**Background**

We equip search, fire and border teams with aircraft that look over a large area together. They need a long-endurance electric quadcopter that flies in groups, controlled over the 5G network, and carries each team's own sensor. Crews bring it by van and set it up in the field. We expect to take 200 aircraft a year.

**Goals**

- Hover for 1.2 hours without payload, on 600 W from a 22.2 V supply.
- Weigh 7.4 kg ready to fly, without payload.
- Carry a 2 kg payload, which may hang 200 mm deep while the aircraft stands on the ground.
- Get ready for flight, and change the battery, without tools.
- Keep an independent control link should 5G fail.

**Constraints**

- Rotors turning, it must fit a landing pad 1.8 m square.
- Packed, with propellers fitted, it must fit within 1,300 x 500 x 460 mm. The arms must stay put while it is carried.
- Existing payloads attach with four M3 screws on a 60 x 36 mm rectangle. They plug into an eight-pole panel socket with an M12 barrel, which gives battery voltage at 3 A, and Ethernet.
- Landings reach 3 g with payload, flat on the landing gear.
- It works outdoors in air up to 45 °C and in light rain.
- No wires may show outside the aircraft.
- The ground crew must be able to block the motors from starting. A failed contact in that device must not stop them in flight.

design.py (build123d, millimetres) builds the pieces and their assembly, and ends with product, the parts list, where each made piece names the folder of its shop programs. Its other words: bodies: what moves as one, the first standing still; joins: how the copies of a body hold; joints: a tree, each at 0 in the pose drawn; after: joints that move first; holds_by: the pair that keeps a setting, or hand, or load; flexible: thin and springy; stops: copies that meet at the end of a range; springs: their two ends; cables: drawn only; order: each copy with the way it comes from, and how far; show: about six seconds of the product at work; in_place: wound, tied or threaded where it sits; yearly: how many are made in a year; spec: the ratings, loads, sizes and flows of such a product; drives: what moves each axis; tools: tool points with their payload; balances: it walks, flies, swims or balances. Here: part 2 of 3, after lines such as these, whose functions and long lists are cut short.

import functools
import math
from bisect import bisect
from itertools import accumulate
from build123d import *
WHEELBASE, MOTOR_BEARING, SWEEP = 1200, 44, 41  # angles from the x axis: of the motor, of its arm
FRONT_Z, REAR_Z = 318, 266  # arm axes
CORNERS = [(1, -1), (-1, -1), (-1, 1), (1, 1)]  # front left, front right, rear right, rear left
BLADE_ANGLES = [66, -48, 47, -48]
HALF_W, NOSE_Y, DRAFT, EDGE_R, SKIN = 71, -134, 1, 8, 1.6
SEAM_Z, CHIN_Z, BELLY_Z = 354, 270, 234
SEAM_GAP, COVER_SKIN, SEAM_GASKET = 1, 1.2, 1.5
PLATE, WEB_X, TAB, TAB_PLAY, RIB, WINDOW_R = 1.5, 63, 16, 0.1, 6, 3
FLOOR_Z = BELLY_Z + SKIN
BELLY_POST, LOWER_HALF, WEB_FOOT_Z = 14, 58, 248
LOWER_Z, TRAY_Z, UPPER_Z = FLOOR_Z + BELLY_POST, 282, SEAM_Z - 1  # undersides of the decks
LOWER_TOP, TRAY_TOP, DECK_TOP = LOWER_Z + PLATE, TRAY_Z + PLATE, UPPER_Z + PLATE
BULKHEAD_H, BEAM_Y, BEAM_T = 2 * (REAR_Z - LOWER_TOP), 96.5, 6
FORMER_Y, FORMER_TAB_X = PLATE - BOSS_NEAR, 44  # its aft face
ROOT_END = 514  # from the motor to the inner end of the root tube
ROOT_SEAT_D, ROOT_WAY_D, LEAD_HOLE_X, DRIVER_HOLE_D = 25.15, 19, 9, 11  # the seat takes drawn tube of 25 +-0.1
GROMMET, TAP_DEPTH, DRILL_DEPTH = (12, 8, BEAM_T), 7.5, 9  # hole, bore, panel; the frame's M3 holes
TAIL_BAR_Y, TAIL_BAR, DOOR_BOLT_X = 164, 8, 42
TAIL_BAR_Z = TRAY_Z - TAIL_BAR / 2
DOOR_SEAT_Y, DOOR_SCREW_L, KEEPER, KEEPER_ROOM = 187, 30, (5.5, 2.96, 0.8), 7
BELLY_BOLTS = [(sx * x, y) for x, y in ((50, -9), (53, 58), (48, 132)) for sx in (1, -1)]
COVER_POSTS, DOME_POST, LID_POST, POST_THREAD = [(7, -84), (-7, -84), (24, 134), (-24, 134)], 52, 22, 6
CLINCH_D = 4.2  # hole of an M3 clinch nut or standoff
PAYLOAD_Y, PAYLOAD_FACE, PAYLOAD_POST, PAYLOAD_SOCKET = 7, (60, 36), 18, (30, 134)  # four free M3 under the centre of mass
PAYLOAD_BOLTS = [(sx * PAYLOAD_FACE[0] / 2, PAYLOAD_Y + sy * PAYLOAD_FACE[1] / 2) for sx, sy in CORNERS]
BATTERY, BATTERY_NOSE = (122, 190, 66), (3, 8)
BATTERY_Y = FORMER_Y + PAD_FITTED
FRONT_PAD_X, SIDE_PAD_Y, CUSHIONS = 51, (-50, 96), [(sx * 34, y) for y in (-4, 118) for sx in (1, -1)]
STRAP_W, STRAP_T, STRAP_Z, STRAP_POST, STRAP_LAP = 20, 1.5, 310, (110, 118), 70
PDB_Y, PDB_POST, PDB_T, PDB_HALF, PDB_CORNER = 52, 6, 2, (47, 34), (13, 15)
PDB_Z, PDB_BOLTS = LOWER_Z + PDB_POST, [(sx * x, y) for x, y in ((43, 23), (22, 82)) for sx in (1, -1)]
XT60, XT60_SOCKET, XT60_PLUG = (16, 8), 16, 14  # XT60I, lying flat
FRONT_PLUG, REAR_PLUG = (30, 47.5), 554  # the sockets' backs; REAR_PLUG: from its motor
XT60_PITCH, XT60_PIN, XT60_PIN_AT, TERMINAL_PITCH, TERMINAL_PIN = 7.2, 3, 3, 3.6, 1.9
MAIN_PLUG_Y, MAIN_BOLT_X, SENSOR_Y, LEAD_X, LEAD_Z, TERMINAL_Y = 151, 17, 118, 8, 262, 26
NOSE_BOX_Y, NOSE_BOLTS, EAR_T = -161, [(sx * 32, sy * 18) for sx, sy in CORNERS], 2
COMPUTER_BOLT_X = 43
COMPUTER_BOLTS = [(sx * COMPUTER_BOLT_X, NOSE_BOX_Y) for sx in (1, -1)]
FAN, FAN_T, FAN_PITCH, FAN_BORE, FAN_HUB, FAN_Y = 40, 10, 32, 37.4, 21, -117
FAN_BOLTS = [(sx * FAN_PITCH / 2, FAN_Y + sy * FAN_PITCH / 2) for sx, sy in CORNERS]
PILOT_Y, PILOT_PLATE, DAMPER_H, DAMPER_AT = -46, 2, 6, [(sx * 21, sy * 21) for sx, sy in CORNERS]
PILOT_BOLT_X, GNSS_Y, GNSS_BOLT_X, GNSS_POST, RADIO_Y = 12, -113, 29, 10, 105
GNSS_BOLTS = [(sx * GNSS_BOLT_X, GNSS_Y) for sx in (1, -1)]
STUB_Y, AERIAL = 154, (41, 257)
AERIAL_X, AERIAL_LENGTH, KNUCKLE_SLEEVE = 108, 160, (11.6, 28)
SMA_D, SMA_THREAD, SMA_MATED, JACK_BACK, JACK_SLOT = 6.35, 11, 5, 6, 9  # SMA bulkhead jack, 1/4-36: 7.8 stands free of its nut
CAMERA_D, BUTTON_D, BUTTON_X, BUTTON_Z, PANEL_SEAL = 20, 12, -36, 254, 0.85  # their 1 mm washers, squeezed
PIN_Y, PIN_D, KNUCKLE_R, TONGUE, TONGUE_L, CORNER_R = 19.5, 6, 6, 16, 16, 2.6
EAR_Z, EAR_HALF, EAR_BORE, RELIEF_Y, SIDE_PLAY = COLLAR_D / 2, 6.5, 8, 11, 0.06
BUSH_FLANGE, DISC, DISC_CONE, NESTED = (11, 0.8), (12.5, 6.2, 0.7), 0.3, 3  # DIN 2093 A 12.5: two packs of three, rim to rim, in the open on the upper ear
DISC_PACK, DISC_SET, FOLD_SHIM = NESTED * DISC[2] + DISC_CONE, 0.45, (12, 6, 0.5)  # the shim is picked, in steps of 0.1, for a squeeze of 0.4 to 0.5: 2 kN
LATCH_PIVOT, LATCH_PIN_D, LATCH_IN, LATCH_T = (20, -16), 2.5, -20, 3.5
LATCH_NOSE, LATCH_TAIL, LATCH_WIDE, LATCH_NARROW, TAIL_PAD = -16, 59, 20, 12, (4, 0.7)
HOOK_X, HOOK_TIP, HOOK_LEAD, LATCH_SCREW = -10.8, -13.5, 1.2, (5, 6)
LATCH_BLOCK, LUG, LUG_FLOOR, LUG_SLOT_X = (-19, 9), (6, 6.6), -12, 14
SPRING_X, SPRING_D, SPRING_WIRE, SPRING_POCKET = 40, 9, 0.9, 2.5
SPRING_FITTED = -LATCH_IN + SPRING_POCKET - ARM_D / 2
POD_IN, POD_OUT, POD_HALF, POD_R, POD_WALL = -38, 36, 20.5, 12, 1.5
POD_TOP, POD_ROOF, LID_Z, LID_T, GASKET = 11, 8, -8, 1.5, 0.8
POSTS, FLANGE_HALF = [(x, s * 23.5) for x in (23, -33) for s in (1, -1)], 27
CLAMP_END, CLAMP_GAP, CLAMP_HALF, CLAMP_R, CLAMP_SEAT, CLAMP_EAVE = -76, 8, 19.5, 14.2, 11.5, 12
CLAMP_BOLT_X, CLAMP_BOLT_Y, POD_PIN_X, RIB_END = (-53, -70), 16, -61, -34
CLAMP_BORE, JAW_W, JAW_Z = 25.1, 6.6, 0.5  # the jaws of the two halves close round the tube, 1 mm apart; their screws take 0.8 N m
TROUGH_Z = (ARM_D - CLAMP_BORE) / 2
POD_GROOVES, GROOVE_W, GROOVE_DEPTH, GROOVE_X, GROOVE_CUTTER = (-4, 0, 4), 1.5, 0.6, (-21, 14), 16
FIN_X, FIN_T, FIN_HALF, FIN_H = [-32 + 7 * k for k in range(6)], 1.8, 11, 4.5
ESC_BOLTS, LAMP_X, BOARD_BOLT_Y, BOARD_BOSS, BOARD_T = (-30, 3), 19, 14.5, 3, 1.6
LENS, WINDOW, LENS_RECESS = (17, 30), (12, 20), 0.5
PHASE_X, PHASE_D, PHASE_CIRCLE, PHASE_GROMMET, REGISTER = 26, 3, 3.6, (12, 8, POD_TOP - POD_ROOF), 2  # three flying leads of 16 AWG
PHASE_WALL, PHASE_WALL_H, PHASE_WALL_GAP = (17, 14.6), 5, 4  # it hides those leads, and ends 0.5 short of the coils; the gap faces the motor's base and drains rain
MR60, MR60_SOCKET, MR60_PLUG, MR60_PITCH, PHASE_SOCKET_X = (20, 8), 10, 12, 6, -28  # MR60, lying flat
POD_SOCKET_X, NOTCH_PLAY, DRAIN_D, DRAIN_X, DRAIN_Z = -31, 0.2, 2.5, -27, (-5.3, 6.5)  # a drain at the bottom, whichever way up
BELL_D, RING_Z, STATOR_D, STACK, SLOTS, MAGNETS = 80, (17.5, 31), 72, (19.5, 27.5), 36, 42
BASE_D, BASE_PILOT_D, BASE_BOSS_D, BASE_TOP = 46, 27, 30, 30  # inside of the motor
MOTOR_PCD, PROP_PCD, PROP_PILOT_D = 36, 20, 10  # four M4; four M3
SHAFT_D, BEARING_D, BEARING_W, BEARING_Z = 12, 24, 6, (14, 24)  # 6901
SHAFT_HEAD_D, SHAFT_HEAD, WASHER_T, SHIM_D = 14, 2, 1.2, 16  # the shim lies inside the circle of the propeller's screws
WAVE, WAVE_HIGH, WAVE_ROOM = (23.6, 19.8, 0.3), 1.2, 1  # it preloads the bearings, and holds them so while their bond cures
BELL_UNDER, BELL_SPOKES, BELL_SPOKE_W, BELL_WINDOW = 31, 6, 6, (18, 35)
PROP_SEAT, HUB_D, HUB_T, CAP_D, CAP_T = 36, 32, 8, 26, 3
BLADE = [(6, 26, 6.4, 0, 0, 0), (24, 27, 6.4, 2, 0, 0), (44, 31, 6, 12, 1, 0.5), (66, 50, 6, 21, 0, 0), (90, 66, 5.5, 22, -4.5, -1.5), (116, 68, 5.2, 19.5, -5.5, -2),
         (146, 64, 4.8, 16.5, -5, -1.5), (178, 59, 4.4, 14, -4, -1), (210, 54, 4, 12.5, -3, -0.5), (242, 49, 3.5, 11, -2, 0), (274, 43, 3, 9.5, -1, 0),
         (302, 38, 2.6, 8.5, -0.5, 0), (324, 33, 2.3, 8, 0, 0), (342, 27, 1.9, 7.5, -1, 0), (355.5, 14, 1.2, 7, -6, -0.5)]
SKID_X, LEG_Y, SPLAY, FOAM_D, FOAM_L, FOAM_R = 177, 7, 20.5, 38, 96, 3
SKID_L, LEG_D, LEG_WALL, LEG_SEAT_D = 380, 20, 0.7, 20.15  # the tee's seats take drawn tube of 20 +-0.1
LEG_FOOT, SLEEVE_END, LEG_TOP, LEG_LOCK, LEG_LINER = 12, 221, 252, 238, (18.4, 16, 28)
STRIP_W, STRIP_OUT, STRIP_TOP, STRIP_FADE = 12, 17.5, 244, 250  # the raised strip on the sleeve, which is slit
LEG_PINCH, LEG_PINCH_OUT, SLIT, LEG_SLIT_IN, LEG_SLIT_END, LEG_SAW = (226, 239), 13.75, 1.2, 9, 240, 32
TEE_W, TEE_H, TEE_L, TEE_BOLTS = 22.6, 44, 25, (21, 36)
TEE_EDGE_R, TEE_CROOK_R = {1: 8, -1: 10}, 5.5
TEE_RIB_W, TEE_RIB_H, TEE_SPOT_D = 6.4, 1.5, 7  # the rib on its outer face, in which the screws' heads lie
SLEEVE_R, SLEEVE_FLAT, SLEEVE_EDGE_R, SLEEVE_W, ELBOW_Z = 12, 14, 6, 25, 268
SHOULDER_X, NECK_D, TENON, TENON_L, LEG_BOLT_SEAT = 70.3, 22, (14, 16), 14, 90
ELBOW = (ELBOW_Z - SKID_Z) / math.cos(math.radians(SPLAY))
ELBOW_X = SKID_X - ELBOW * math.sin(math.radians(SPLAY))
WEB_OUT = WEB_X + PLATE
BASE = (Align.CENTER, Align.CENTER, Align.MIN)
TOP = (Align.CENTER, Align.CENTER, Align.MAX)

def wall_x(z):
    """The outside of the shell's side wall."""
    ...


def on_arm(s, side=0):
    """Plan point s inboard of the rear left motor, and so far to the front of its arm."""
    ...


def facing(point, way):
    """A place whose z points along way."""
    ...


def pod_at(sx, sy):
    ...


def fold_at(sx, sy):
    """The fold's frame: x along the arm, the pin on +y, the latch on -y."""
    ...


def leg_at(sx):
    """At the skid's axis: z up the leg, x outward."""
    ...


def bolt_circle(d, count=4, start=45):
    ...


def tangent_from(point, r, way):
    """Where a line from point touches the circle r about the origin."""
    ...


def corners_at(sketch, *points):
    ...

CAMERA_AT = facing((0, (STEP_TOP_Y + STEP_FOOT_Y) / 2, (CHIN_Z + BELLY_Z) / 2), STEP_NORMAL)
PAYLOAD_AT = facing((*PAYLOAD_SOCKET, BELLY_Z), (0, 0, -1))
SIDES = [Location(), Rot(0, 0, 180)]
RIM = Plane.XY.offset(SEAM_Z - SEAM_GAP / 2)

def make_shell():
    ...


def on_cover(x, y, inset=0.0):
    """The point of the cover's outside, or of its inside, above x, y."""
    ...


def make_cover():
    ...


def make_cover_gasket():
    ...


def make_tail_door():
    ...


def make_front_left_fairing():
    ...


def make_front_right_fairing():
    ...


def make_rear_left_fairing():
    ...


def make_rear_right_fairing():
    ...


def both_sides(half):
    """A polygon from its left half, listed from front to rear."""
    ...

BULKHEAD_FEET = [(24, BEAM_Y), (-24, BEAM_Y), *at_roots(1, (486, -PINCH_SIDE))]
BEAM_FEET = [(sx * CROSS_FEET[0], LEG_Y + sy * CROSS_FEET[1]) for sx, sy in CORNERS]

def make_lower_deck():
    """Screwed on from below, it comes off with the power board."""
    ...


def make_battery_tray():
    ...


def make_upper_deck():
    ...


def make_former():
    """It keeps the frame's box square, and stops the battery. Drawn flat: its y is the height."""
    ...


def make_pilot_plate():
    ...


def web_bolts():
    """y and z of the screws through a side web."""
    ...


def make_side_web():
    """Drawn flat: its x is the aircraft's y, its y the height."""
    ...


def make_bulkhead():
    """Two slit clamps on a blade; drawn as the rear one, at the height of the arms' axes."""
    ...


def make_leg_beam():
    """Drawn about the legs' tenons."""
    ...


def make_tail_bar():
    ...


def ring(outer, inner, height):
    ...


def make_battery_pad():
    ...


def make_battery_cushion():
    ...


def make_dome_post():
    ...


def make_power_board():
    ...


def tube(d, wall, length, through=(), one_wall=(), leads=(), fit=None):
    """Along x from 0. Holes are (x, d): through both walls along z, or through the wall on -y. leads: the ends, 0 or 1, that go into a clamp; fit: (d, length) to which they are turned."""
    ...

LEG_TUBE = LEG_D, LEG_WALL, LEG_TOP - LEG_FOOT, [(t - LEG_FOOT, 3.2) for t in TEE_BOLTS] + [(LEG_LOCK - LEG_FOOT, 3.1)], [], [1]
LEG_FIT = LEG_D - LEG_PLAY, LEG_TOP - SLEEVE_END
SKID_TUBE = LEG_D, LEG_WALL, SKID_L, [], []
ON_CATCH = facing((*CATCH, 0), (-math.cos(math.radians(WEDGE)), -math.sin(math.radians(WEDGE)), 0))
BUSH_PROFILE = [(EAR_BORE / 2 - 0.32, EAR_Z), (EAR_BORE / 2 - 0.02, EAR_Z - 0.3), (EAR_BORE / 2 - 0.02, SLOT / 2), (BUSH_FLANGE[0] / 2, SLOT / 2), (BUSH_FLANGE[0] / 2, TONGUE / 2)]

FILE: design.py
def make_fold_bush():
    return revolved((PIN_D / 2, EAR_Z), *BUSH_PROFILE, (PIN_D / 2, TONGUE / 2))


def make_latch():
    """The screw in its hook is set on the shut arm until the lever lies flush; the spring then takes up wear on the wedge.
    The hook's own face stands behind the catch as a second hold."""
    out, wide, narrow, pad = LATCH_IN - LATCH_T, LATCH_WIDE / 2, LATCH_NARROW / 2, LATCH_TAIL - TAIL_PAD[0]
    with BuildPart() as latch:
        with BuildSketch():
            Polygon((LATCH_NOSE, out), (LATCH_TAIL, out), (LATCH_TAIL, LATCH_IN + TAIL_PAD[1]), (pad, LATCH_IN + TAIL_PAD[1]), (pad, LATCH_IN), (HOOK_X, LATCH_IN), (HOOK_X, HOOK_TIP),
                    (LATCH_NOSE + HOOK_LEAD, HOOK_TIP), (LATCH_NOSE, HOOK_TIP - HOOK_LEAD), align=None)
            with Locations((LATCH_PIVOT[0], LATCH_IN)):
                Rectangle(*LUG, align=(Align.CENTER, Align.MIN))
            with Locations(LATCH_PIVOT):
                Circle(LATCH_PIN_D / 2 + 0.015, mode=Mode.SUBTRACT)
        extrude(amount=wide, both=True)
        with BuildSketch(Plane.XZ) as plan:
            half = [(LATCH_NOSE - 1, -wide), (11, -wide), (16, -narrow), (LATCH_TAIL, -narrow)]
            Polygon(*half, *[(x, -z) for x, z in reversed(half)], align=None)
            fillet(corners_at(plan, (16, narrow), (16, -narrow)), 3.2)
            fillet(corners_at(plan, (LATCH_TAIL, narrow), (LATCH_TAIL, -narrow)), 1.5)
        extrude(amount=30, mode=Mode.INTERSECT)
        with Locations(facing((SPRING_X, LATCH_IN, 0), (0, 1, 0))):
            Cylinder(SPRING_D / 2 + 0.3, SPRING_POCKET, align=TOP, mode=Mode.SUBTRACT)
        with Locations(ON_CATCH):
            Cylinder(LATCH_SCREW[0] / 2, 2 * LATCH_SCREW[1], align=BASE, mode=Mode.SUBTRACT)
    return latch.part


def make_latch_spring():
    return ring(SPRING_D, SPRING_D - 2 * SPRING_WIRE, SPRING_FITTED)


# ---------------------------------------------------------------- pods


ESC_Z, ESC_X = LID_Z + BOARD_BOSS, sum(ESC_BOLTS) / 2
POD_LEAD_Z = ESC_Z + BOARD_T + XT60[1] / 2
NOTCH_TOP = POD_LEAD_Z + XT60[1] / 2 + NOTCH_PLAY


def pod_outline(inset=0.0):
    with BuildSketch() as outline:
        with Locations(((POD_IN + POD_OUT) / 2, 0)):
            Rectangle(POD_OUT - POD_IN - 2 * inset, 2 * (POD_HALF - inset))
        fillet(outline.vertices().group_by(Axis.X)[-1], POD_R - inset)
        fillet(outline.vertices().group_by(Axis.X)[0], 4.7 - inset)
    return outline.sketch


def pod_flange():
    with BuildSketch() as flange:
        half = [(POD_IN, -FLANGE_HALF), (27, -FLANGE_HALF), (POD_OUT, -13)]
        Polygon(*half, *[(x, -y) for x, y in reversed(half)], align=None)
        fillet(flange.vertices(), 3.5)
        with Locations(*POSTS):
            Circle(1.7, mode=Mode.SUBTRACT)
    return flange.sketch


def saddle():
    """Section of half a tube clamp, without its trough."""
    eave = (CLAMP_HALF, CLAMP_EAVE)
    y, z = tangent_from(eave, CLAMP_R, 1)
    with BuildSketch() as section:
        with BuildLine():
            Polyline((-y, z), (-eave[0], eave[1]), (-CLAMP_HALF, CLAMP_GAP), (CLAMP_HALF, CLAMP_GAP), eave, (y, z))
            ThreePointArc((y, z), (0, CLAMP_R), (-y, z))
        make_face()
    return section.sketch


def clamp_jaws():
    """Plan of the ribs that carry half a clamp on round the tube, one at each row of screws."""
    with BuildSketch(Plane.XY.offset(JAW_Z)) as jaws:
        with Locations(*[(x, 0) for x in CLAMP_BOLT_X]):
            SlotCenterToCenter(2 * CLAMP_BOLT_Y, JAW_W, rotation=90)
    return jaws.sketch


def clamp_bolts(*rows):
    return [(x, s * CLAMP_BOLT_Y) for x in rows for s in (1, -1)]


def make_pod():
    flange, outside, inside, section, jaws = pod_flange(), pod_outline(), pod_outline(POD_WALL), saddle(), clamp_jaws()
    with BuildPart() as pod:
        extrude(Pos(0, 0, POD_ROOF) * flange, POD_TOP - POD_ROOF, dir=(0, 0, 1))
        extrude(Pos(0, 0, POD_ROOF) * outside, POD_ROOF - LID_Z - GASKET, dir=(0, 0, -1))
        extrude(Plane.YZ.offset(CLAMP_END) * section, RIB_END - CLAMP_END, dir=(1, 0, 0))
        extrude(jaws, CLAMP_GAP - JAW_Z, dir=(0, 0, 1))
        with Locations(facing((POD_IN, 0, TROUGH_Z), (1, 0, 0))):
            Cylinder(CLAMP_BORE / 2, 50, align=TOP, mode=Mode.SUBTRACT)
        extrude(Pos(0, 0, POD_ROOF) * inside, 20, dir=(0, 0, -1), mode=Mode.SUBTRACT)
        for z in POD_GROOVES:
            with BuildSketch(Plane.XY.offset(z)):
                with Locations(*[(sum(GROOVE_X) / 2, s * (POD_HALF - GROOVE_DEPTH + GROOVE_CUTTER / 2)) for s in (1, -1)]):
                    SlotCenterToCenter(GROOVE_X[1] - GROOVE_X[0], GROOVE_CUTTER)
            extrude(amount=GROOVE_W / 2, both=True, mode=Mode.SUBTRACT)
        with Locations((0, 0, POD_TOP)):
            Cylinder(BASE_PILOT_D / 2 + 0.03, REGISTER, align=TOP, mode=Mode.SUBTRACT)
            with Locations(*bolt_circle(MOTOR_PCD)):
                Cylinder(2.25, 4, align=TOP, mode=Mode.SUBTRACT)
        with Locations((PHASE_X, 0, POD_TOP)):
            Cylinder(PHASE_GROMMET[0] / 2, 4, align=TOP, mode=Mode.SUBTRACT)
        with BuildSketch(Plane.XY.offset(POD_TOP)):
            with Locations((PHASE_X, 0)):
                Circle(PHASE_WALL[0] / 2)
                Circle(PHASE_WALL[1] / 2, mode=Mode.SUBTRACT)
                Rectangle(PHASE_WALL[0], PHASE_WALL_GAP, align=(Align.MAX, Align.CENTER), mode=Mode.SUBTRACT)
        extrude(amount=PHASE_WALL_H)
        with Locations((POD_IN, 0, NOTCH_TOP)):  # the controller's socket looks out into the tube
            Box(4 * POD_WALL, XT60[0] + 2 * NOTCH_PLAY, 20, align=TOP, mode=Mode.SUBTRACT)
        with Locations(*[(DRAIN_X, 0, z) for z in DRAIN_Z]):
            Cylinder(DRAIN_D / 2, 2 * POD_HALF, rotation=(90, 0, 0), mode=Mode.SUBTRACT)
        with Locations((0, 0, CLAMP_SEAT)):
            with Locations(*clamp_bolts(CLAMP_BOLT_X[0])):
                Cylinder(1.5, 2 * CLAMP_SEAT, mode=Mode.SUBTRACT)
            with Locations(*clamp_bolts(CLAMP_BOLT_X[1])):
                Cylinder(1.7, 2 * CLAMP_SEAT, mode=Mode.SUBTRACT)
            with Locations(*clamp_bolts(*CLAMP_BOLT_X)):
                Cylinder(5, 5, align=BASE, mode=Mode.SUBTRACT)
    return pod.part


def make_clamp_cap():
    """Drawn on the motor's side of the tube; it is fitted turned over."""
    section, jaws = saddle(), clamp_jaws()
    with BuildPart() as cap:
        extrude(Plane.YZ.offset(CLAMP_END) * section, POD_IN - CLAMP_END - 1, dir=(1, 0, 0))
        extrude(jaws, CLAMP_GAP - JAW_Z, dir=(0, 0, 1))
        with Locations(facing((POD_IN, 0, TROUGH_Z), (1, 0, 0))):
            Cylinder(CLAMP_BORE / 2, 50, align=TOP, mode=Mode.SUBTRACT)
        with Locations((0, 0, CLAMP_SEAT)):
            with Locations(*clamp_bolts(*CLAMP_BOLT_X)):
                Cylinder(1.7, 2 * CLAMP_SEAT, mode=Mode.SUBTRACT)
                Cylinder(5, 5, align=BASE, mode=Mode.SUBTRACT)
            with Locations((POD_PIN_X, 0)):
                Cylinder(1.5, 10, mode=Mode.SUBTRACT)
    return cap.part


def board_bolts(*rows):
    return [(x, s * BOARD_BOLT_Y) for x in rows for s in (1, -1)]


def make_pod_lid():
    flange, under = pod_flange(), LID_Z - LID_T
    with BuildPart() as lid:
        extrude(Pos(0, 0, under) * flange, LID_T, dir=(0, 0, 1))
        with Locations(*[(x, 0, under) for x in FIN_X]):
            Box(FIN_T, 2 * FIN_HALF, FIN_H, align=TOP)
        with Locations(*[(x, y, LID_Z) for x, y in board_bolts(*ESC_BOLTS, LAMP_X)]):
            Cylinder(2.6, BOARD_BOSS, align=BASE)
            Cylinder(1.25, 10, mode=Mode.SUBTRACT)
        for size, depth in ((LENS, LENS_RECESS), (WINDOW, LID_T)):
            with BuildSketch(Plane.XY.offset(under)):
                with Locations((LAMP_X, 0)):
                    RectangleRounded(*size, 3)
            extrude(amount=depth, mode=Mode.SUBTRACT)
    return lid.part


def make_pod_gasket():
    outside, inside = pod_outline(), pod_outline(3)
    with BuildPart() as gasket:
        with BuildSketch():
            add(outside)
            add(inside, mode=Mode.SUBTRACT)
        extrude(amount=1)
    return gasket.part


def make_lamp_window():
    with BuildPart() as window:
        with BuildSketch():
            RectangleRounded(LENS[0] - 0.4, LENS[1] - 0.4, 3)
        extrude(amount=1.5)
    return window.part


LAMP_BOARD, LAMP_BOARD_R, LAMP_HOLE_D = (16, 34), 3, 2.7


def make_lamp_board():
    with BuildPart() as board:
        with BuildSketch():
            RectangleRounded(*LAMP_BOARD, LAMP_BOARD_R)
            with Locations(*board_bolts(0)):
                Circle(LAMP_HOLE_D / 2, mode=Mode.SUBTRACT)
        extrude(amount=BOARD_T)
    return board.part


# ---------------------------------------------------------------- motors and propellers


def revolved(*points):
    """A part turned about z from points (r, z)."""
    with BuildPart() as part:
        with BuildSketch(Plane.XZ):
            Polygon(*points, align=None)
        revolve(axis=Axis.Z)
    return part.part


BASE_BOTTOM, LAND_R, BOSS_R = POD_TOP - 1.5, 10.8, BASE_BOSS_D / 2 - 0.02
SEAT_R, JOURNAL_R = BEARING_D / 2 + 0.015, SHAFT_D / 2 - 0.005  # outer rings are bonded; inner rings slide on, and the end screw clamps them
BASE_SCALLOP = 28, 12  # centre and radius of the four air ways


def make_motor_base():
    pilot, low, high = BASE_PILOT_D / 2, BEARING_Z[0] + BEARING_W + WAVE_ROOM, BEARING_Z[1]
    blank = revolved((SEAT_R + 0.3, BASE_BOTTOM), (pilot - 0.3, BASE_BOTTOM), (pilot, BASE_BOTTOM + 0.3), (pilot, POD_TOP), (BASE_D / 2, POD_TOP), (BASE_D / 2, STACK[0]),
                     (BOSS_R, STACK[0]), (BOSS_R, BASE_TOP - 0.5), (BOSS_R - 0.5, BASE_TOP), (SEAT_R + 0.3, BASE_TOP), (SEAT_R, BASE_TOP - 0.3), (SEAT_R, high),
                     (LAND_R, high), (LAND_R, low), (SEAT_R, low), (SEAT_R, BASE_BOTTOM + 0.3))
    with BuildPart() as base:
        add(blank)
        with PolarLocations(BASE_SCALLOP[0], 4):
            Cylinder(BASE_SCALLOP[1], 80, mode=Mode.SUBTRACT)
        with Locations(*bolt_circle(MOTOR_PCD)):
            Cylinder(2, 80, mode=Mode.SUBTRACT)
    return base.part


BELL_SPIGOT_R, BELL_SPIGOT_Z, BELL_HOLLOW_R = BELL_D / 2 - 1.52, RING_Z[1] - 2.8, 37
BELL_TOP = [(BELL_D / 2, RING_Z[1]), (BELL_D / 2, 31.5), (BELL_D / 2 - 1, 32.5), (HUB_D / 2, 34.5), (HUB_D / 2, PROP_SEAT)]


def make_motor_bell():
    """With its shaft and magnet ring it is balanced to G2.5, by putty inside the rim."""
    neck, head = SHAFT_D / 2, SHAFT_HEAD_D / 2 + 0.1
    blank = revolved((neck, BELL_UNDER), (BELL_HOLLOW_R, BELL_UNDER), (BELL_HOLLOW_R, BELL_SPIGOT_Z), (BELL_SPIGOT_R - 0.3, BELL_SPIGOT_Z), (BELL_SPIGOT_R, BELL_SPIGOT_Z + 0.3), (BELL_SPIGOT_R, RING_Z[1]),
                     *BELL_TOP, (head, PROP_SEAT), (head, PROP_SEAT - SHAFT_HEAD), (neck + 0.3, PROP_SEAT - SHAFT_HEAD), (neck, PROP_SEAT - SHAFT_HEAD - 0.3))
    with BuildPart() as bell:
        add(blank)
        with BuildSketch() as windows:
            Circle(BELL_WINDOW[1])
            Circle(BELL_WINDOW[0], mode=Mode.SUBTRACT)
            with PolarLocations(25, BELL_SPOKES):
                Rectangle(30, BELL_SPOKE_W, mode=Mode.SUBTRACT)
            fillet(windows.vertices(), 3.2)
        extrude(amount=40, mode=Mode.SUBTRACT)
        with Locations(*bolt_circle(PROP_PCD)):
            Cylinder(1.5, 80, mode=Mode.SUBTRACT)
    return bell.part


SHAFT_END, SHAFT_TOP, SHAFT_THREAD = BEARING_Z[0] + 0.3, PROP_SEAT + HUB_T + CAP_T - 0.5, 12
SHAFT_HOLLOW = 7, 28  # across, and down to
SHAFT_FOOT = [(JOURNAL_R - 0.4, SHAFT_END), (JOURNAL_R, SHAFT_END + 0.4), (JOURNAL_R, BELL_UNDER - 0.2), (SHAFT_D / 2 + 0.015, BELL_UNDER),
              (SHAFT_D / 2 + 0.015, PROP_SEAT - SHAFT_HEAD), (SHAFT_HEAD_D / 2, PROP_SEAT - SHAFT_HEAD), (SHAFT_HEAD_D / 2, PROP_SEAT)]
SHAFT_PILOT = [(PROP_PILOT_D / 2 - 0.02, PROP_SEAT), (PROP_PILOT_D / 2 - 0.02, SHAFT_TOP - 0.5), (PROP_PILOT_D / 2 - 0.52, SHAFT_TOP)]


def make_motor_shaft():
    return revolved((2.5, SHAFT_END), *SHAFT_FOOT, *SHAFT_PILOT, (SHAFT_HOLLOW[0] / 2, SHAFT_TOP), (SHAFT_HOLLOW[0] / 2, SHAFT_HOLLOW[1]),
                    (2.1, SHAFT_HOLLOW[1] - 0.5), (2.1, SHAFT_END + SHAFT_THREAD), (2.5, SHAFT_END + SHAFT_THREAD))


SPACER = 15, SHAFT_D + 0.1, BEARING_Z[1] - BEARING_Z[0] - BEARING_W


def make_bearing_spacer():
    return ring(*SPACER)


def make_propeller_cap():
    with BuildPart() as cap:
        Cylinder(CAP_D / 2, CAP_T, align=BASE)
        chamfer(cap.edges().sort_by(Axis.Z)[-1], 0.5)
        Cylinder(PROP_PILOT_D / 2 + 0.05, 10, mode=Mode.SUBTRACT)
        with Locations(*bolt_circle(PROP_PCD)):
            Cylinder(1.6, 10, mode=Mode.SUBTRACT)
    return cap.part


def make_stator_core():
    with BuildPart() as core:
        with BuildSketch(Plane.XY.offset(STACK[0])):
            Circle(STATOR_D / 2)
            Circle(STATOR_D / 2 - 1.2, mode=Mode.SUBTRACT)
            with PolarLocations(STATOR_D / 2, SLOTS, 180 / SLOTS):
                Rectangle(4, 1.4, mode=Mode.SUBTRACT)
            with PolarLocations(29, SLOTS):
                Rectangle(13, 2.2)
            Circle(23)
            Circle(BASE_BOSS_D / 2, mode=Mode.SUBTRACT)
        extrude(amount=STACK[1] - STACK[0])
    return core.part


def make_stator_winding():
    """36 coils, and the ring of wire that joins them."""
    with BuildPart() as coil:
        for x, width in ((23.6, 3.8), (34.4, 5.4)):
            with BuildSketch(Plane.YZ.offset(x)):
                with Locations((0, sum(STACK) / 2)):
                    RectangleRounded(width, STACK[1] - STACK[0] + 5.4, 1.6)
        loft(ruled=True)
        with Locations((29, 0, sum(STACK) / 2)):
            Box(14, 2.2, STACK[1] - STACK[0], mode=Mode.SUBTRACT)
    with BuildPart() as winding:
        with BuildSketch(Plane.XY.offset(STACK[0] - 3)):
            Circle(30)
            Circle(25, mode=Mode.SUBTRACT)
        extrude(amount=1)
        with PolarLocations(0, SLOTS):
            add(coil.part)
    return winding.part


def make_magnet_ring():
    with BuildPart() as rotor:
        with BuildSketch(Plane.XY.offset(RING_Z[0])):
            Circle(BELL_D / 2)
            Circle(BELL_D / 2 - 1.5, mode=Mode.SUBTRACT)
        extrude(amount=RING_Z[1] - RING_Z[0])
        with BuildSketch(Plane.XY.offset(STACK[0] - 0.5)):
            with PolarLocations(STATOR_D / 2 + 1.55, MAGNETS):
                Rectangle(2.3, 4.2)
        extrude(amount=STACK[1] - STACK[0] + 1)
    return rotor.part


@functools.cache
def make_propeller_ccw():
    """Turns anticlockwise, seen from above; the origin is the middle of its hub."""
    sections = []
    for r, chord, thick, pitch, sweep, rise in BLADE:
        foil = min(max((r - 22) / 50, 0), 1)
        plane = Plane((r, sweep, rise), x_dir=(0, math.cos(math.radians(pitch)), math.sin(math.radians(pitch))), z_dir=(1, 0, 0))
        points = [plane.from_local_coords((chord / 2 * math.cos(a), thick / 2 * math.sin(a) * (1 + 0.5 * foil * math.cos(a)) + 0.035 * foil * chord * (math.sin(a) ** 2 - 0.5)))
                  for a in (k * math.pi / 8 for k in range(17))]
        sections.append(Wire([Edge.make_spline(side, parameters=list(range(9))) for side in (points[:9], points[8:])]))
    blade = Solid.make_loft(sections)
    with BuildPart() as propeller:
        Cylinder(HUB_D / 2, HUB_T, rotation=(0, 0, 90))
        for turn in (0, 180):
            add(blade.rotate(Axis.Z, turn))
        Cylinder(PROP_PILOT_D / 2, 20, mode=Mode.SUBTRACT)
        with Locations(*bolt_circle(PROP_PCD)):
            Cylinder(1.6, 20, mode=Mode.SUBTRACT)
    return propeller.part


def make_propeller_cw():
    return mirror(make_propeller_ccw(), Plane.XZ)


# ---------------------------------------------------------------- landing gear

LEG_DOWN = Vector(math.sin(math.radians(SPLAY)), 0, -math.cos(math.radians(SPLAY)))
LEG_OUT = Vector(math.cos(math.radians(SPLAY)), 0, math.sin(math.radians(SPLAY)))
ELBOW_R = 5.5, 18  # inside and outside of the bend


def sleeve_profile():
    """The leg socket seen from the front, about its elbow: the inner edge, then the outer one."""
    def beside(out, down=None, z=None):
        p = LEG_OUT * out + LEG_DOWN * ((z - LEG_OUT.Z * out) / LEG_DOWN.Z if down is None else down)
        return p.X, p.Z
    x, end = SHOULDER_X - ELBOW_X, ELBOW - SLEEVE_END
    return [(x, -SLEEVE_R), beside(-SLEEVE_R, z=-SLEEVE_R), beside(-SLEEVE_R, end)], [beside(SLEEVE_FLAT, end), beside(SLEEVE_FLAT, z=SLEEVE_R), (x, SLEEVE_R)]


def on_leg(out, along):
    """In the leg socket: the point so far outside the leg's axis and so far up the leg."""
    return LEG_OUT * out + LEG_DOWN * (ELBOW - along)

def make_leg_socket():
    inner, outer = sleeve_profile()
    with BuildPart() as socket:
        with BuildSketch(Plane.XZ) as side:
            Polygon(*inner, *outer, align=None)
            fillet(corners_at(side, inner[1]), ELBOW_R[0])
            fillet(corners_at(side, outer[1]), ELBOW_R[1])
        extrude(amount=SLEEVE_W / 2, both=True)
        for way, r in ((-1, SLEEVE_R), (1, SLEEVE_EDGE_R)):
            rims = [(e, e @ 0.5) for e in socket.edges() if abs(abs((e @ 0.5).Y) - SLEEVE_W / 2) < 0.01]
            fillet([e for e, p in rims if p.X > inner[0][0] + 0.1 and p.dot(LEG_DOWN) < ELBOW - SLEEVE_END - 0.1 and way * (p.dot(LEG_OUT) + (p.Z > 0) * p.Z) > 3], r)
        with BuildSketch(Plane.XZ) as strip:
            corners = [(SLEEVE_R, SLEEVE_END), (STRIP_OUT, SLEEVE_END), (STRIP_OUT, STRIP_TOP), (SLEEVE_FLAT, STRIP_FADE), (SLEEVE_FLAT, STRIP_FADE + 4), (SLEEVE_R, STRIP_FADE + 4)]
            Polygon(*[tuple(on_leg(*p))[::2] for p in corners], align=None)
            for corner in corners[2:4]:
                fillet(corners_at(strip, tuple(on_leg(*corner))[::2]), ELBOW_R[0])
        extrude(amount=STRIP_W / 2, both=True)
        with BuildSketch(Plane.YZ.offset(SHOULDER_X - ELBOW_X)):  # neck and tenon
            Circle(NECK_D / 2)
        extrude(amount=WEB_OUT - SHOULDER_X)
        with BuildSketch(Plane.YZ.offset(WEB_OUT - ELBOW_X)):
            RectangleRounded(*TENON, 3)
        extrude(amount=-TENON_L)
        chamfer(socket.faces().sort_by(Axis.X)[0].edges(), 0.5)
        with Locations(facing(on_leg(0, LEG_TOP), LEG_DOWN)):
            Cylinder(LEG_D / 2, 50, align=BASE, mode=Mode.SUBTRACT)
        with Locations(facing(on_leg(0, SLEEVE_END), LEG_DOWN)):
            Cone(LEG_D / 2 - 0.5, LEG_D / 2 + 1.5, 2, mode=Mode.SUBTRACT)
        with BuildSketch(Plane.XZ):  # the saw's cut
            with Locations(tuple(on_leg(LEG_SLIT_IN + LEG_SAW / 2, LEG_SLIT_END - 20))[::2]):
                SlotCenterToCenter(40, LEG_SAW, rotation=90 + SPLAY)
        extrude(amount=SLIT / 2, both=True, mode=Mode.SUBTRACT)
        with Locations(*[facing(on_leg(LEG_PINCH_OUT, t) + Vector(0, STRIP_W / 2, 0), (0, 1, 0)) for t in LEG_PINCH]):
            Cylinder(3, SLEEVE_W, align=BASE, mode=Mode.SUBTRACT)
            Cylinder(1.7, STRIP_W / 2, align=TOP, mode=Mode.SUBTRACT)
            Cylinder(1.5, SLEEVE_W, align=TOP, mode=Mode.SUBTRACT)
        with Locations(facing(on_leg(0, LEG_LOCK), -LEG_OUT)):
            Cylinder(1.5, 20, align=BASE, mode=Mode.SUBTRACT)
        with Locations(Plane.YZ.offset(LEG_BOLT_SEAT - ELBOW_X)):
            Cylinder(2.65, 100, mode=Mode.SUBTRACT)
            Cylinder(4.5, 20, align=BASE, mode=Mode.SUBTRACT)
    return socket.part


def make_leg_tube():
    return tube(*LEG_TUBE, LEG_FIT)


def make_skid_tube():
    return tube(*SKID_TUBE)


def make_tee():
    half, reach = TEE_W / 2, 20
    with BuildPart() as tee:
        with BuildSketch(Plane.YZ) as side:
            Polygon(*both_sides([(reach, -half), (reach, half), (half, half), (half, TEE_H)]), align=None)
            fillet(corners_at(side, (half, half), (-half, half)), TEE_CROOK_R)
        extrude(amount=half, both=True)
        for way, r in TEE_EDGE_R.items():
            fillet([e for e in tee.edges() if way * (p := e @ 0.5).X > half - 0.01 and abs(p.Y) < reach - 0.01 and p.Z < TEE_H - 0.01], r)
        with BuildSketch(Plane.YZ.offset(half)):
            Circle(TEE_RIB_W / 2)
            Rectangle(TEE_RIB_W, TEE_H, align=(Align.CENTER, Align.MIN))
            with Locations(*[(0, t) for t in TEE_BOLTS]):
                Circle(TEE_SPOT_D / 2, mode=Mode.SUBTRACT)
        extrude(amount=TEE_RIB_H)
        Box(2 * TEE_W, TEE_L, 3 * TEE_H, mode=Mode.INTERSECT)
        with Locations((0, 0, LEG_FOOT)):
            Cylinder(LEG_SEAT_D / 2, TEE_H, align=BASE, mode=Mode.SUBTRACT)
        Cylinder(LEG_SEAT_D / 2, 2 * TEE_L, rotation=(90, 0, 0), mode=Mode.SUBTRACT)
        with Locations((0, 0, TEE_H), *[facing((0, sy * TEE_L / 2, 0), (0, sy, 0)) for sy in (1, -1)]):
            Cone(LEG_SEAT_D / 2 - 0.7, LEG_SEAT_D / 2 + 0.3, 1, align=TOP, mode=Mode.SUBTRACT)
        with Locations(*[facing((0, 0, t), (1, 0, 0)) for t in TEE_BOLTS]):
            Cylinder(1.6, 2 * TEE_W, mode=Mode.SUBTRACT)
    return tee.part


def make_crush_plug():
    """It stands in the leg tube's foot, so that the tee's screws can't flatten the tube."""
    with BuildPart() as plug:
        with BuildSketch(Plane.XY.offset(LEG_FOOT)):
            Circle(LEG_D / 2 - LEG_WALL - 0.2)
            Rectangle(LEG_D, 6.5, mode=Mode.INTERSECT)
        extrude(amount=TEE_BOLTS[1] + 4 - LEG_FOOT)
        with Locations(*[facing((0, 0, t), (1, 0, 0)) for t in TEE_BOLTS]):
            Cylinder(1.7, 2 * LEG_D, mode=Mode.SUBTRACT)
    return plug.part


def make_foam_sleeve():
    with BuildPart() as sleeve:
        Cylinder(FOAM_D / 2, FOAM_L, align=BASE)
        fillet(sleeve.edges().filter_by(GeomType.CIRCLE), FOAM_R)
        Cylinder(LEG_D / 2, FOAM_L, align=BASE, mode=Mode.SUBTRACT)
    return sleeve.part


# ---------------------------------------------------------------- bought parts

HEADS = {"ISO4762": {3: (5.5, 3, 2.5), 5: (8.5, 5, 4)}, "ISO7380": {2.5: (4.7, 1.4, 1.5), 3: (5.7, 1.65, 2), 4: (7.6, 2.2, 2.5), 5: (9.5, 2.75, 3)}}  # across, high, key


@functools.cache
def screw(standard, d, length):
    across, high, key = HEADS.get(standard, {}).get(d, (d, 0, d / 2))
    tip = [(d / 3, 0), (d / 3, d / 2), (d / 2, 0.6 * d)] if standard == "ISO4028" else [(0.38 * d, 0), (d / 2, 0.12 * d)]
    shank = [(0, -length), *[(r, z - length) for r, z in tip], (d / 2, 0)]
    with BuildPart() as part:
        with BuildSketch(Plane.XZ):
            with BuildLine():
                if standard == "ISO7380":
                    Polyline((0.22 * across, high), (0, high), *shank, (across / 2, 0), (across / 2, 0.15 * high))
                    ThreePointArc((across / 2, 0.15 * high), (0.38 * across, 0.66 * high), (0.22 * across, high))
                else:
                    Polyline(*shank, *[(across / 2, 0), (across / 2, 0.9 * high), (0.45 * across, high)] * bool(high), (0, high), close=True)
            make_face()
        revolve(axis=Axis.Z)
        with BuildSketch(Plane.XY.offset(high)):
            RegularPolygon(key / 2, 6, major_radius=False)
        extrude(amount=-0.55 * (high or 0.9 * d), mode=Mode.SUBTRACT)
    return part.part


def nut(d, flats, high, collar=0.0):
    with BuildPart() as part:
        with BuildSketch():
            RegularPolygon(flats / 2, 6, major_radius=False)
        extrude(amount=high)
        if collar:
            Cylinder(flats / 2 - 0.2, high + collar, align=BASE)
        Cylinder(d / 2, 20, mode=Mode.SUBTRACT)
    return part.part


def dowel(d, length):
    return revolved((0, 0), (0.4 * d, 0), (d / 2, 0.1 * d), (d / 2, length - 0.1 * d), (0.4 * d, length), (0, length))


def make_bearing_outer():
    r, w = BEARING_D / 2, BEARING_W
    return revolved((8.1, 0.3), (10.4, 0.3), (10.4, 0), (r - 0.3, 0), (r, 0.3), (r, w - 0.3), (r - 0.3, w), (10.4, w), (10.4, w - 0.3), (8.1, w - 0.3))


def make_bearing_inner():
    r, w = SHAFT_D / 2, BEARING_W
    return revolved((r + 0.3, 0), (7.9, 0), (7.9, w), (r + 0.3, w), (r, w - 0.3), (r, 0.3))


def make_thumb_screw():
    return revolved((0, -DOOR_SCREW_L), (1.5, -DOOR_SCREW_L), (1.5, 0), (3, 0), (3, 5), (6, 5), (6, 7.5), (0, 7.5))


def make_fan_screw():
    return revolved((0, -9.5), (0.4, -9.5), (2.1, -6.14), (2.1, 0), (4, 0), (4, 2), (2.6, 3.49), (0, 3.49))


def make_disc_spring():
    outer, inner, t = DISC
    return revolved((outer / 2, 0), (outer / 2, t), (inner / 2, t + DISC_CONE), (inner / 2, DISC_CONE))


def make_wave_washer():
    rise = (WAVE_HIGH - WAVE[2]) / 2
    rims = [Edge.make_spline([(x, y, rise + rise * math.cos(3 * math.atan2(y, x))) for x, y in bolt_circle(d, 36, 0)], periodic=True) for d in WAVE[1::-1]]
    with BuildPart() as washer:
        extrude(Face.make_surface_from_curves(*rims), amount=WAVE[2], dir=(0, 0, 1))
    return washer.part


def make_fan():
    with BuildPart() as fan:
        with BuildSketch():
            RectangleRounded(FAN, FAN, 3.4)
            Circle(FAN_BORE / 2, mode=Mode.SUBTRACT)
            with GridLocations(FAN_PITCH, FAN_PITCH, 2, 2):
                Circle(1.75, mode=Mode.SUBTRACT)
            Circle(FAN_HUB / 2)
        extrude(amount=FAN_T)
        with PolarLocations((FAN_HUB + FAN_BORE) / 4, 3):
            Box(10, 3, 2, align=BASE)
        with Locations((0, 0, 6)), PolarLocations(FAN_HUB / 2 + 3.2, 7):
            Box(8, 9, 0.8, rotation=(35, 0, 0))
    return fan.part


def make_battery_strap():
    """Sewn round a post in each web; its two halves lap behind the battery."""
    back, (front, rear), t = BATTERY_Y + BATTERY[1], STRAP_POST, STRAP_T
    with BuildPart() as strap:
        with BuildSketch(Plane.XY.offset(STRAP_Z)):
            Polygon(*both_sides([(WEB_OUT + t, front - t), (WEB_OUT + t, rear + t), (WEB_X, rear + t), (WEB_X, back + t), (STRAP_LAP / 2, back + t), (STRAP_LAP / 2, back + 2 * t)]), align=None)
            with Locations((0, back)):
                Rectangle(2 * (WEB_X - t), 40, align=(Align.CENTER, Align.MAX), mode=Mode.SUBTRACT)
            with Locations(*[(sx * (WEB_X + PLATE / 2), (front + rear) / 2) for sx in (1, -1)]):
                Rectangle(PLATE, rear - front, mode=Mode.SUBTRACT)
        extrude(amount=STRAP_W / 2, both=True)
    return strap.part


def make_skid_plug():
    bore = LEG_D / 2 - LEG_WALL
    ribs = [p for z in (-2, -5, -8) for p in ((bore - 0.8, z), (bore + 0.5, z), (bore + 0.5, z - 1), (bore - 0.8, z - 2))]
    return revolved((0, 3), (9, 3), (LEG_D / 2, 2), (LEG_D / 2, 0), (bore - 0.8, 0), *ribs, (bore - 0.8, -11), (bore - 1.8, -11), (bore - 1.8, 1.6), (0, 1.6))


COUPLING = SMA_THREAD - SKIN - SMA_MATED  # from the shell to the face of an aerial's nut


def make_aerial():
    """A whip on a swivel knuckle; the origin is on the shell's wall, and its SMA coupling points to -x."""
    elbow = AERIAL_X - wall_x(AERIAL[1])
    with BuildPart() as whip:
        with Locations((0, 0, 6)):
            Cone(4, 5.2, AERIAL_LENGTH + 6, align=TOP)
            Cylinder(KNUCKLE_SLEEVE[0] / 2, KNUCKLE_SLEEVE[1], align=TOP)
        fillet(whip.edges().sort_by(Axis.Z)[-1], 2)
        split(bisect_by=Plane((0, 0, 4 - AERIAL_LENGTH), z_dir=(0.9, 0, 1)))
    with BuildPart() as aerial:
        with Locations(Pos(elbow, 0, 0) * Rot(0, -DRAFT, 0)):
            add(whip.part)
        with Locations(Plane.YZ.offset(COUPLING)):
            Cylinder(4.4, elbow - COUPLING, align=BASE)
            Cylinder(SMA_D / 2, SMA_MATED, align=BASE, mode=Mode.SUBTRACT)
    return aerial.part


def make_aerial_jack():
    """Its hexagon bears at z = 0; the lead snaps onto its back."""
    with BuildPart() as jack:
        with BuildSketch():
            RegularPolygon(4, 6, major_radius=False)
        extrude(amount=-2)
        Cylinder(SMA_D / 2, SMA_THREAD, align=BASE)
        Cylinder(2, JACK_BACK, align=TOP)
    return jack.part


def make_payload_socket():
    r = BUTTON_D / 2
    return revolved((0, -12), (r, -12), (r, 0), (7.5, 0), (7.5, 1.5), (7, 2), (4.5, 2), (4.5, -5), (0, -5))


def grommet(hole, bore, panel):
    """The panel's outer face lies on z = 0."""
    with BuildPart() as part:
        with Locations((0, 0, 1), (0, 0, -panel - 1)):
            Cylinder(hole / 2 + 1, 2)
        fillet(part.edges(), 0.6)
        Cylinder(hole / 2, panel, align=TOP)
        Cylinder(bore / 2, 4 * panel + 8, mode=Mode.SUBTRACT)
        fillet(part.edges().filter_by(GeomType.CIRCLE).filter_by(lambda e: abs(e.radius - bore / 2) < 0.01), 0.4)
    return part.part


def make_clinch_nut():
    return revolved((1.5, -0.9), (2.1, -0.9), (2.1, 0), (3.15, 0), (3.15, 1.5), (1.5, 1.5))


def make_stub_aerial():
    return revolved((0, -7), (3, -7), (3, 0), (4.2, 0), (4.2, 2), (2.6, 3.5), (1.8, 11), (1, 12), (0, 12))


def make_camera():
    r = CAMERA_D / 2
    return revolved((0, -18), (r, -18), (r, 0), (14, 0), (14, 1.5), (12.8, 2.7), (11, 2.7), (10, 1), (7.5, 1), (7.5, 6), (6.8, 6.7), (5, 6.7), (5, 5.7), (3, 6.3), (0, 6.6))


def make_safety_button():
    r = BUTTON_D / 2
    return revolved((0, -14), (r, -14), (r, 0), (7.5, 0), (7, 1.5), (4.6, 1.5), (4.6, 1), (4.2, 1), (4.2, 2.2), (0, 2.2))


def unit(width, length, height, bolts=(), ports=(), fins=0):
    """A cased unit that stands on z = 0, tapped M3 from below."""
    with BuildPart() as case:
        with BuildSketch():
            RectangleRounded(width, length, 2.5)
        extrude(amount=height)
        if fins:
            with Locations((0, 0, height)), GridLocations(6, 0, fins, 1):
                Box(4, length + 2, 4, align=TOP, mode=Mode.SUBTRACT)
        for x, wide in ports:
            with Locations((x, length / 2, 8)):
                Box(wide, 2, 5, mode=Mode.SUBTRACT)
        for x, y in bolts:
            with Locations((x, y)):
                Cylinder(1.5, 6, align=BASE, mode=Mode.SUBTRACT)
    return case.part


def with_ears(case, bolt_x):
    with BuildPart() as part:
        with BuildSketch():
            SlotCenterToCenter(2 * bolt_x, 9)
            with Locations((bolt_x, 0), (-bolt_x, 0)):
                Circle(1.6, mode=Mode.SUBTRACT)
        extrude(amount=EAR_T)
        add(case)
    return part.part


def make_gnss():
    with BuildPart() as puck:
        Cylinder(25, 14, align=BASE)
        fillet(puck.edges().sort_by(Axis.Z)[-1], 6)
    return with_ears(puck.part, GNSS_BOLT_X)


def make_battery():
    with BuildPart() as pack:
        Box(*BATTERY, align=(Align.CENTER, Align.MIN, Align.MIN))
        fillet(pack.edges().filter_by(Axis.Y), 4)
        with Locations((0, 0, BATTERY[2] / 2)):
            Box(BATTERY[0], BATTERY_NOSE[1], BATTERY[2], align=(Align.CENTER, Align.MIN, Align.CENTER), mode=Mode.SUBTRACT)
        with BuildSketch(Plane.XZ.offset(-BATTERY_NOSE[1])), Locations((0, BATTERY[2] / 2)):  # a tapered nose leads it into the bay
            RectangleRounded(BATTERY[0], BATTERY[2], 4)
        extrude(amount=BATTERY_NOSE[1], taper=math.degrees(math.atan2(*BATTERY_NOSE)))
        with Locations((0, BATTERY[1], 58)):  # grip
            Box(60, 16, 4, align=(Align.CENTER, Align.MIN, Align.CENTER))
            Box(48, 11, 6, align=(Align.CENTER, Align.MIN, Align.CENTER), mode=Mode.SUBTRACT)
    return pack.part


def keyed(width, length):
    """The section of an XT plug: two corners are cut off."""
    with BuildSketch() as section:
        Rectangle(width, length)
        chamfer(section.vertices().group_by(Axis.X)[-1], length / 4)
    return section.sketch


def xt_socket(width, length, height):
    outside, inside = keyed(width, length), keyed(width - 2, length - 2)
    with BuildPart() as socket:
        extrude(outside, height)
        extrude(Pos(0, 0, height) * inside, -6, mode=Mode.SUBTRACT)
    return socket.part


def xt_plug(width, length, height):
    outside, nose = keyed(width, length), keyed(width - 1.96, length - 1.96)
    with BuildPart() as plug:
        extrude(outside, height)
        extrude(nose, -6)
    return plug.part


MAIN_SOCKET = 24, 11, 26


def make_main_socket():
    body, low = xt_socket(*MAIN_SOCKET), TRAY_Z + 1 - MAIN_SOCKET[2]
    with BuildPart() as socket:
        add(body)
        with Locations((0, TAIL_BAR_Y - TAIL_BAR / 2 - MAIN_PLUG_Y, TAIL_BAR_Z - low)):
            Box(2 * MAIN_BOLT_X + 8, 4, 7, align=(Align.CENTER, Align.MAX, Align.CENTER))
            with Locations((MAIN_BOLT_X, 0), (-MAIN_BOLT_X, 0)):
                Cylinder(1.6, 10, rotation=(90, 0, 0), mode=Mode.SUBTRACT)
    return socket.part


def make_current_sensor():
    with BuildPart() as sensor:
        Box(17, 10, 22, align=BASE)
        with Locations((0, 0, LEAD_Z - LOWER_TOP)):
            Cylinder(4, 12, rotation=(90, 0, 0), mode=Mode.SUBTRACT)
    return sensor.part


def make_power_terminal():
    with BuildPart() as terminal:
        Box(10, 10, 12, align=BASE)
        with Locations(facing((0, 5, LEAD_Z - PDB_Z - PDB_T), (0, 1, 0))):
            Cylinder(3, 2, align=TOP, mode=Mode.SUBTRACT)
        with Locations((0, 0, 12)):
            Cylinder(3, 2.5, align=BASE)
    return terminal.part


POD_SOCKET = Location(Plane((POD_SOCKET_X, 0, POD_LEAD_Z), x_dir=(0, 1, 0), z_dir=(-1, 0, 0)))
PHASE_SOCKET = Location(Plane((PHASE_SOCKET_X, 0, POD_LEAD_Z), x_dir=(0, 1, 0), z_dir=(1, 0, 0)))


def make_speed_controller():
    supply, phases = xt_socket(*XT60, XT60_SOCKET), xt_socket(*MR60, MR60_SOCKET)
    with BuildPart() as esc:
        with Locations((ESC_X, 0, ESC_Z)):
            Box(40, 34, BOARD_T, align=BASE)
            Box(26, 22, 1.4, align=TOP)  # transistors
        with Locations(*[facing((-25, s * BOARD_BOLT_Y, ESC_Z + BOARD_T + 3.6), (1, 0, 0)) for s in (1, -1)]):
            Cylinder(4, 18, align=BASE)  # capacitors
        with Locations(POD_SOCKET):
            add(supply)
        with Locations(PHASE_SOCKET):
            add(phases)
        with Locations((POD_IN, 0, LID_Z + GASKET)):  # the socket's skirt closes the pod's notch
            Box(POD_WALL, XT60[0], ESC_Z + BOARD_T + 2 - LID_Z - GASKET, align=(Align.MIN, Align.CENTER, Align.MIN))
        with Locations(*board_bolts(*ESC_BOLTS)):
            Cylinder(1.35, 20, mode=Mode.SUBTRACT)
    return esc.part


def make_thermal_pad():
    with BuildPart() as pad:
        with BuildSketch():
            RectangleRounded(26, 22, 1)
        extrude(amount=2)
    return pad.part


# ---------------------------------------------------------------- places

ARMS = (1, 2, 3, 4)
PODS, FOLDS = [pod_at(*c) for c in CORNERS], [fold_at(*c) for c in CORNERS]
ROTORS = [Location(Plane(p.position, x_dir=(math.cos(math.radians(a)), math.sin(math.radians(a)), 0), z_dir=(0, 0, -sy))) for p, a, (_, sy) in zip(PODS, BLADE_ANGLES, CORNERS)]
PROPS = [Pos(p.position + Vector(0, 0, -sy * (PROP_SEAT + HUB_T / 2))) * Rot(0, 0, a) for p, a, (_, sy) in zip(PODS, BLADE_ANGLES, CORNERS)]
LEGS, OVER = [leg_at(1), leg_at(-1)], Rot(180, 0, 0)
ELBOWS = [Pos(0, LEG_Y, 0) * side * Pos(ELBOW_X, 0, ELBOW_Z) for side in SIDES]
HINGES = [Location(Plane((fold * Pos(0, PIN_Y, 0)).position, x_dir=Plane(fold).x_dir, z_dir=(0, 0, 1))) for fold in FOLDS]
DISC_RIMS = EAR_Z + FOLD_SHIM[2] + DISC_PACK - DISC_SET / 2  # where the two packs meet
ROOT_GRIPS = [pod * Location(Plane.YZ.offset(-ROOT_END)) * Rot(0, 0, 90 * sx * (sy < 0)) for pod, (sx, sy) in zip(PODS, CORNERS)]
BOARD_TOP = PDB_Z + PDB_T
XT60_BACKS = [Pos(sx * FRONT_PLUG[0], FRONT_PLUG[1]) * Rot(0, 0, 180) if sy < 0 else Pos(sx * on_arm(REAR_PLUG)[0], on_arm(REAR_PLUG)[1]) * Rot(0, 0, sx * (SWEEP - 90)) for sx, sy in CORNERS]
XT60_FEET = [back * Pos(0, XT60_PIN_AT) for back in XT60_BACKS]
XT60S = [back * Pos(0, 0, BOARD_TOP + XT60[1] / 2) * Rot(-90, 0, 0) for back in XT60_BACKS]
PILOT_Z = DECK_TOP + DAMPER_H + PILOT_PLATE
COMPUTER, MODEM, PILOT, RADIO = (76, 46, 28), (76, 46, 17), (50, 40, 15), (36, 22, 8)


def each(places, *inner):
    return [p * i for p in places for i in inner]


def at(points, z, turn=Location()):
    return [Pos(x, y, z) * turn for x, y in points]


def inward(x, y):
    """On the latch's side of the fold: z points out of the tube."""
    return facing((x, y, 0), (0, -1, 0))


if __name__ == "__main__":
    button, cap, grub = (functools.partial(screw, s) for s in ("ISO7380", "ISO4762", "ISO4026"))
    copies = lambda part, places: [place * part for place in places]
    stub_top = on_cover(0, STUB_Y).Z
    assembly = Compound(children=[
        Location() * make_shell(),  # Shell-1
        Location() * make_cover(),  # Top cover-1
        Location(RIM) * make_cover_gasket(),  # Cover gasket-1
        Location() * make_tail_door(),  # Tail door-1
        Location() * make_front_left_fairing(),  # Front left fairing-1
        Location() * make_front_right_fairing(),  # Front right fairing-1
        Location() * make_rear_right_fairing(),  # Rear right fairing-1
        Location() * make_rear_left_fairing(),  # Rear left fairing-1
        *copies(make_side_web(), [Location(Plane.YZ.offset(x)) for x in (WEB_X, -WEB_OUT)]),  # Side web
        Pos(0, 0, LOWER_Z) * make_lower_deck(),  # Lower deck-1
        Pos(0, 0, TRAY_Z) * make_battery_tray(),  # Battery tray-1
        Pos(0, 0, UPPER_Z) * make_upper_deck(),  # Upper deck-1
        Location(Plane.XZ.offset(-FORMER_Y)) * make_former(),  # Former-1
        *copies(make_bulkhead(), [Pos(0, 0, FRONT_Z) * SIDES[1], Pos(0, 0, REAR_Z)]),  # Bulkhead
        *copies(grommet(*GROMMET), [facing((sx * LEAD_HOLE_X, BEAM_Y + BEAM_T / 2, LEAD_Z), (0, 1, 0)) for sx in (1, -1)]),  # Lead grommet
        Pos(0, LEG_Y, ELBOW_Z) * make_leg_beam(),  # Leg beam-1
        Pos(0, TAIL_BAR_Y, TAIL_BAR_Z) * make_tail_bar(),  # Tail bar-1
        *copies(button(3, 8), [facing((sx * WEB_OUT, y, z), (sx, 0, 0)) for sx in (1, -1) for y, z in web_bolts()]),  # Web screw
        *copies(ring(6, 3, BELLY_POST), at(BELLY_BOLTS, FLOOR_Z)),  # Belly post
        *copies(button(3, 6), at(BELLY_BOLTS, BELLY_Z, OVER)),  # Belly screw
        *copies(button(3, 6), at(BELLY_BOLTS, LOWER_TOP)),  # Deck screw
        *copies(button(3, 8), at(BULKHEAD_FEET + BEAM_FEET, LOWER_Z, OVER)),  # Floor screw
        *copies(ring(CLINCH_D, 3, PAYLOAD_POST), at(PAYLOAD_BOLTS, LOWER_TOP, OVER)),  # Payload post
        PAYLOAD_AT * ring(15, BUTTON_D, 1),  # Payload seal-1
        PAYLOAD_AT * Pos(0, 0, PANEL_SEAL) * make_payload_socket(),  # Payload socket-1
        PAYLOAD_AT * Pos(0, 0, -SKIN) * OVER * nut(BUTTON_D, 14, 2),  # Payload nut-1
        *copies(ring(CLINCH_D, 3, PDB_POST), at(PDB_BOLTS, LOWER_Z)),  # Board spacer
        Pos(0, PDB_Y, PDB_Z) * make_power_board(),  # Power board-1
        *copies(button(3, 6), at(PDB_BOLTS, BOARD_TOP)),  # Power board screw
        *copies(xt_socket(*XT60, XT60_SOCKET), XT60S),  # Arm socket
        *copies(xt_plug(*XT60, XT60_PLUG), each(XT60S, Pos(0, 0, XT60_SOCKET))),  # Arm plug
        *copies(make_power_terminal(), at([(LEAD_X, PDB_Y + TERMINAL_Y), (-LEAD_X, PDB_Y + TERMINAL_Y)], BOARD_TOP)),  # Power terminal
        Pos(LEAD_X, SENSOR_Y, LOWER_TOP) * make_current_sensor(),  # Current sensor-1
        Pos(0, MAIN_PLUG_Y, TRAY_Z + 1 - MAIN_SOCKET[2]) * make_main_socket(),  # Main socket-1
        *copies(button(3, 10), [facing((sx * MAIN_BOLT_X, TAIL_BAR_Y - TAIL_BAR / 2 - 4, TAIL_BAR_Z), (0, -1, 0)) for sx in (1, -1)]),  # Main socket screw
        Pos(0, MAIN_PLUG_Y, TRAY_Z + 1) * xt_plug(*MAIN_SOCKET[:2], 22),  # Battery plug-1
        Pos(0, BATTERY_Y, TRAY_TOP) * make_battery(),  # Battery-1
        *copies(make_battery_pad(), [Location(Plane((sx * FRONT_PAD_X, FORMER_Y, FRONT_Z), x_dir=(0, 0, 1), z_dir=(0, 1, 0))) for sx in (1, -1)] + [Location(Plane((sx * WEB_X, y, FRONT_Z), x_dir=(0, 0, 1), z_dir=(-sx, 0, 0))) for sx in (1, -1) for y in SIDE_PAD_Y]),  # Battery pad
        *copies(make_battery_cushion(), at(CUSHIONS, UPPER_Z, OVER)),  # Battery cushion
        Location() * make_battery_strap(),  # Battery strap-1
        *copies(make_thumb_screw(), [facing((sx * DOOR_BOLT_X, DOOR_SEAT_Y, TAIL_BAR_Z), (0, 1, 0)) for sx in (1, -1)]),  # Door screw
        *copies(ring(*KEEPER), [facing((sx * DOOR_BOLT_X, TAIL_BAR_Y + TAIL_BAR / 2 + 1, TAIL_BAR_Z), (0, 1, 0)) for sx in (1, -1)]),  # Screw keeper
        *copies(make_clinch_nut(), [facing((sx * DOOR_BOLT_X, TAIL_BAR_Y - TAIL_BAR / 2, TAIL_BAR_Z), (0, -1, 0)) for sx in (1, -1)]),  # Door nut
        Pos(0, FAN_Y, TRAY_Z) * OVER * make_fan(),  # Fan-1
        *copies(make_fan_screw(), at(FAN_BOLTS, TRAY_TOP)),  # Fan screw
        Pos(0, NOSE_BOX_Y, TRAY_TOP) * with_ears(unit(*COMPUTER, (), [(-24, 9), (-12, 6), (0, 6), (30, 7)], 11), COMPUTER_BOLT_X),  # Mission computer-1
        *copies(make_clinch_nut(), at(COMPUTER_BOLTS, TRAY_Z, OVER)),  # Press nut
        *copies(button(3, 6), at(COMPUTER_BOLTS, TRAY_TOP + EAR_T)),  # Computer screw
        Pos(0, NOSE_BOX_Y, UPPER_Z) * Rot(0, 180, 0) * unit(*MODEM, NOSE_BOLTS, [(24, 9), (9, 7)], 11),  # 5G terminal-1
        *copies(button(3, 6), each([Pos(0, NOSE_BOX_Y, 0)], *at(NOSE_BOLTS, DECK_TOP))),  # Terminal screw
        *copies(ring(9, 0, DAMPER_H), each([Pos(0, PILOT_Y, 0)], *at(DAMPER_AT, DECK_TOP))),  # Damper
        Pos(0, PILOT_Y, DECK_TOP + DAMPER_H) * make_pilot_plate(),  # Pilot plate-1
        Pos(0, PILOT_Y, PILOT_Z) * SIDES[1] * unit(*PILOT, [(PILOT_BOLT_X, 0), (-PILOT_BOLT_X, 0)], [(-19, 7), (0, 9), (19, 7)]),  # Flight controller-1
        *copies(button(3, 6), at([(PILOT_BOLT_X, PILOT_Y), (-PILOT_BOLT_X, PILOT_Y)], PILOT_Z - PILOT_PLATE, OVER)),  # Controller screw
        *copies(ring(6, 3, GNSS_POST), at(GNSS_BOLTS, DECK_TOP)),  # GNSS post
        Pos(0, GNSS_Y, DECK_TOP + GNSS_POST) * make_gnss(),  # GNSS receiver-1
        *copies(button(3, 6), at(GNSS_BOLTS, DECK_TOP + GNSS_POST + EAR_T)),  # GNSS screw
        Pos(0, RADIO_Y, DECK_TOP) * unit(*RADIO),  # Backup radio-1
        *copies(make_dome_post(), at(COVER_POSTS[:2], DECK_TOP)),  # Dome post
        *copies(ring(CLINCH_D, 3, LID_POST), at(COVER_POSTS[2:], UPPER_Z)),  # Lid post
        *copies(button(3, 6), at(COVER_POSTS[:2] + GNSS_BOLTS, UPPER_Z, OVER)),  # Post screw
        *copies(button(3, 6), [Pos(x, y, max(on_cover(x + dx, y + dy).Z for dx, dy in bolt_circle(5.7, 8))) for x, y in COVER_POSTS]),  # Cover screw
        Pos(0, STUB_Y, stub_top) * make_stub_aerial(),  # Stub aerial-1
        Pos(0, STUB_Y, stub_top - COVER_SKIN) * OVER * nut(6, 10, 3),  # Stub nut-1
        CAMERA_AT * ring(27, CAMERA_D, 1),  # Camera seal-1
        CAMERA_AT * Pos(0, 0, PANEL_SEAL) * make_camera(),  # Camera-1
        CAMERA_AT * Pos(0, 0, -SKIN) * OVER * nut(CAMERA_D, 24, 3),  # Camera nut-1
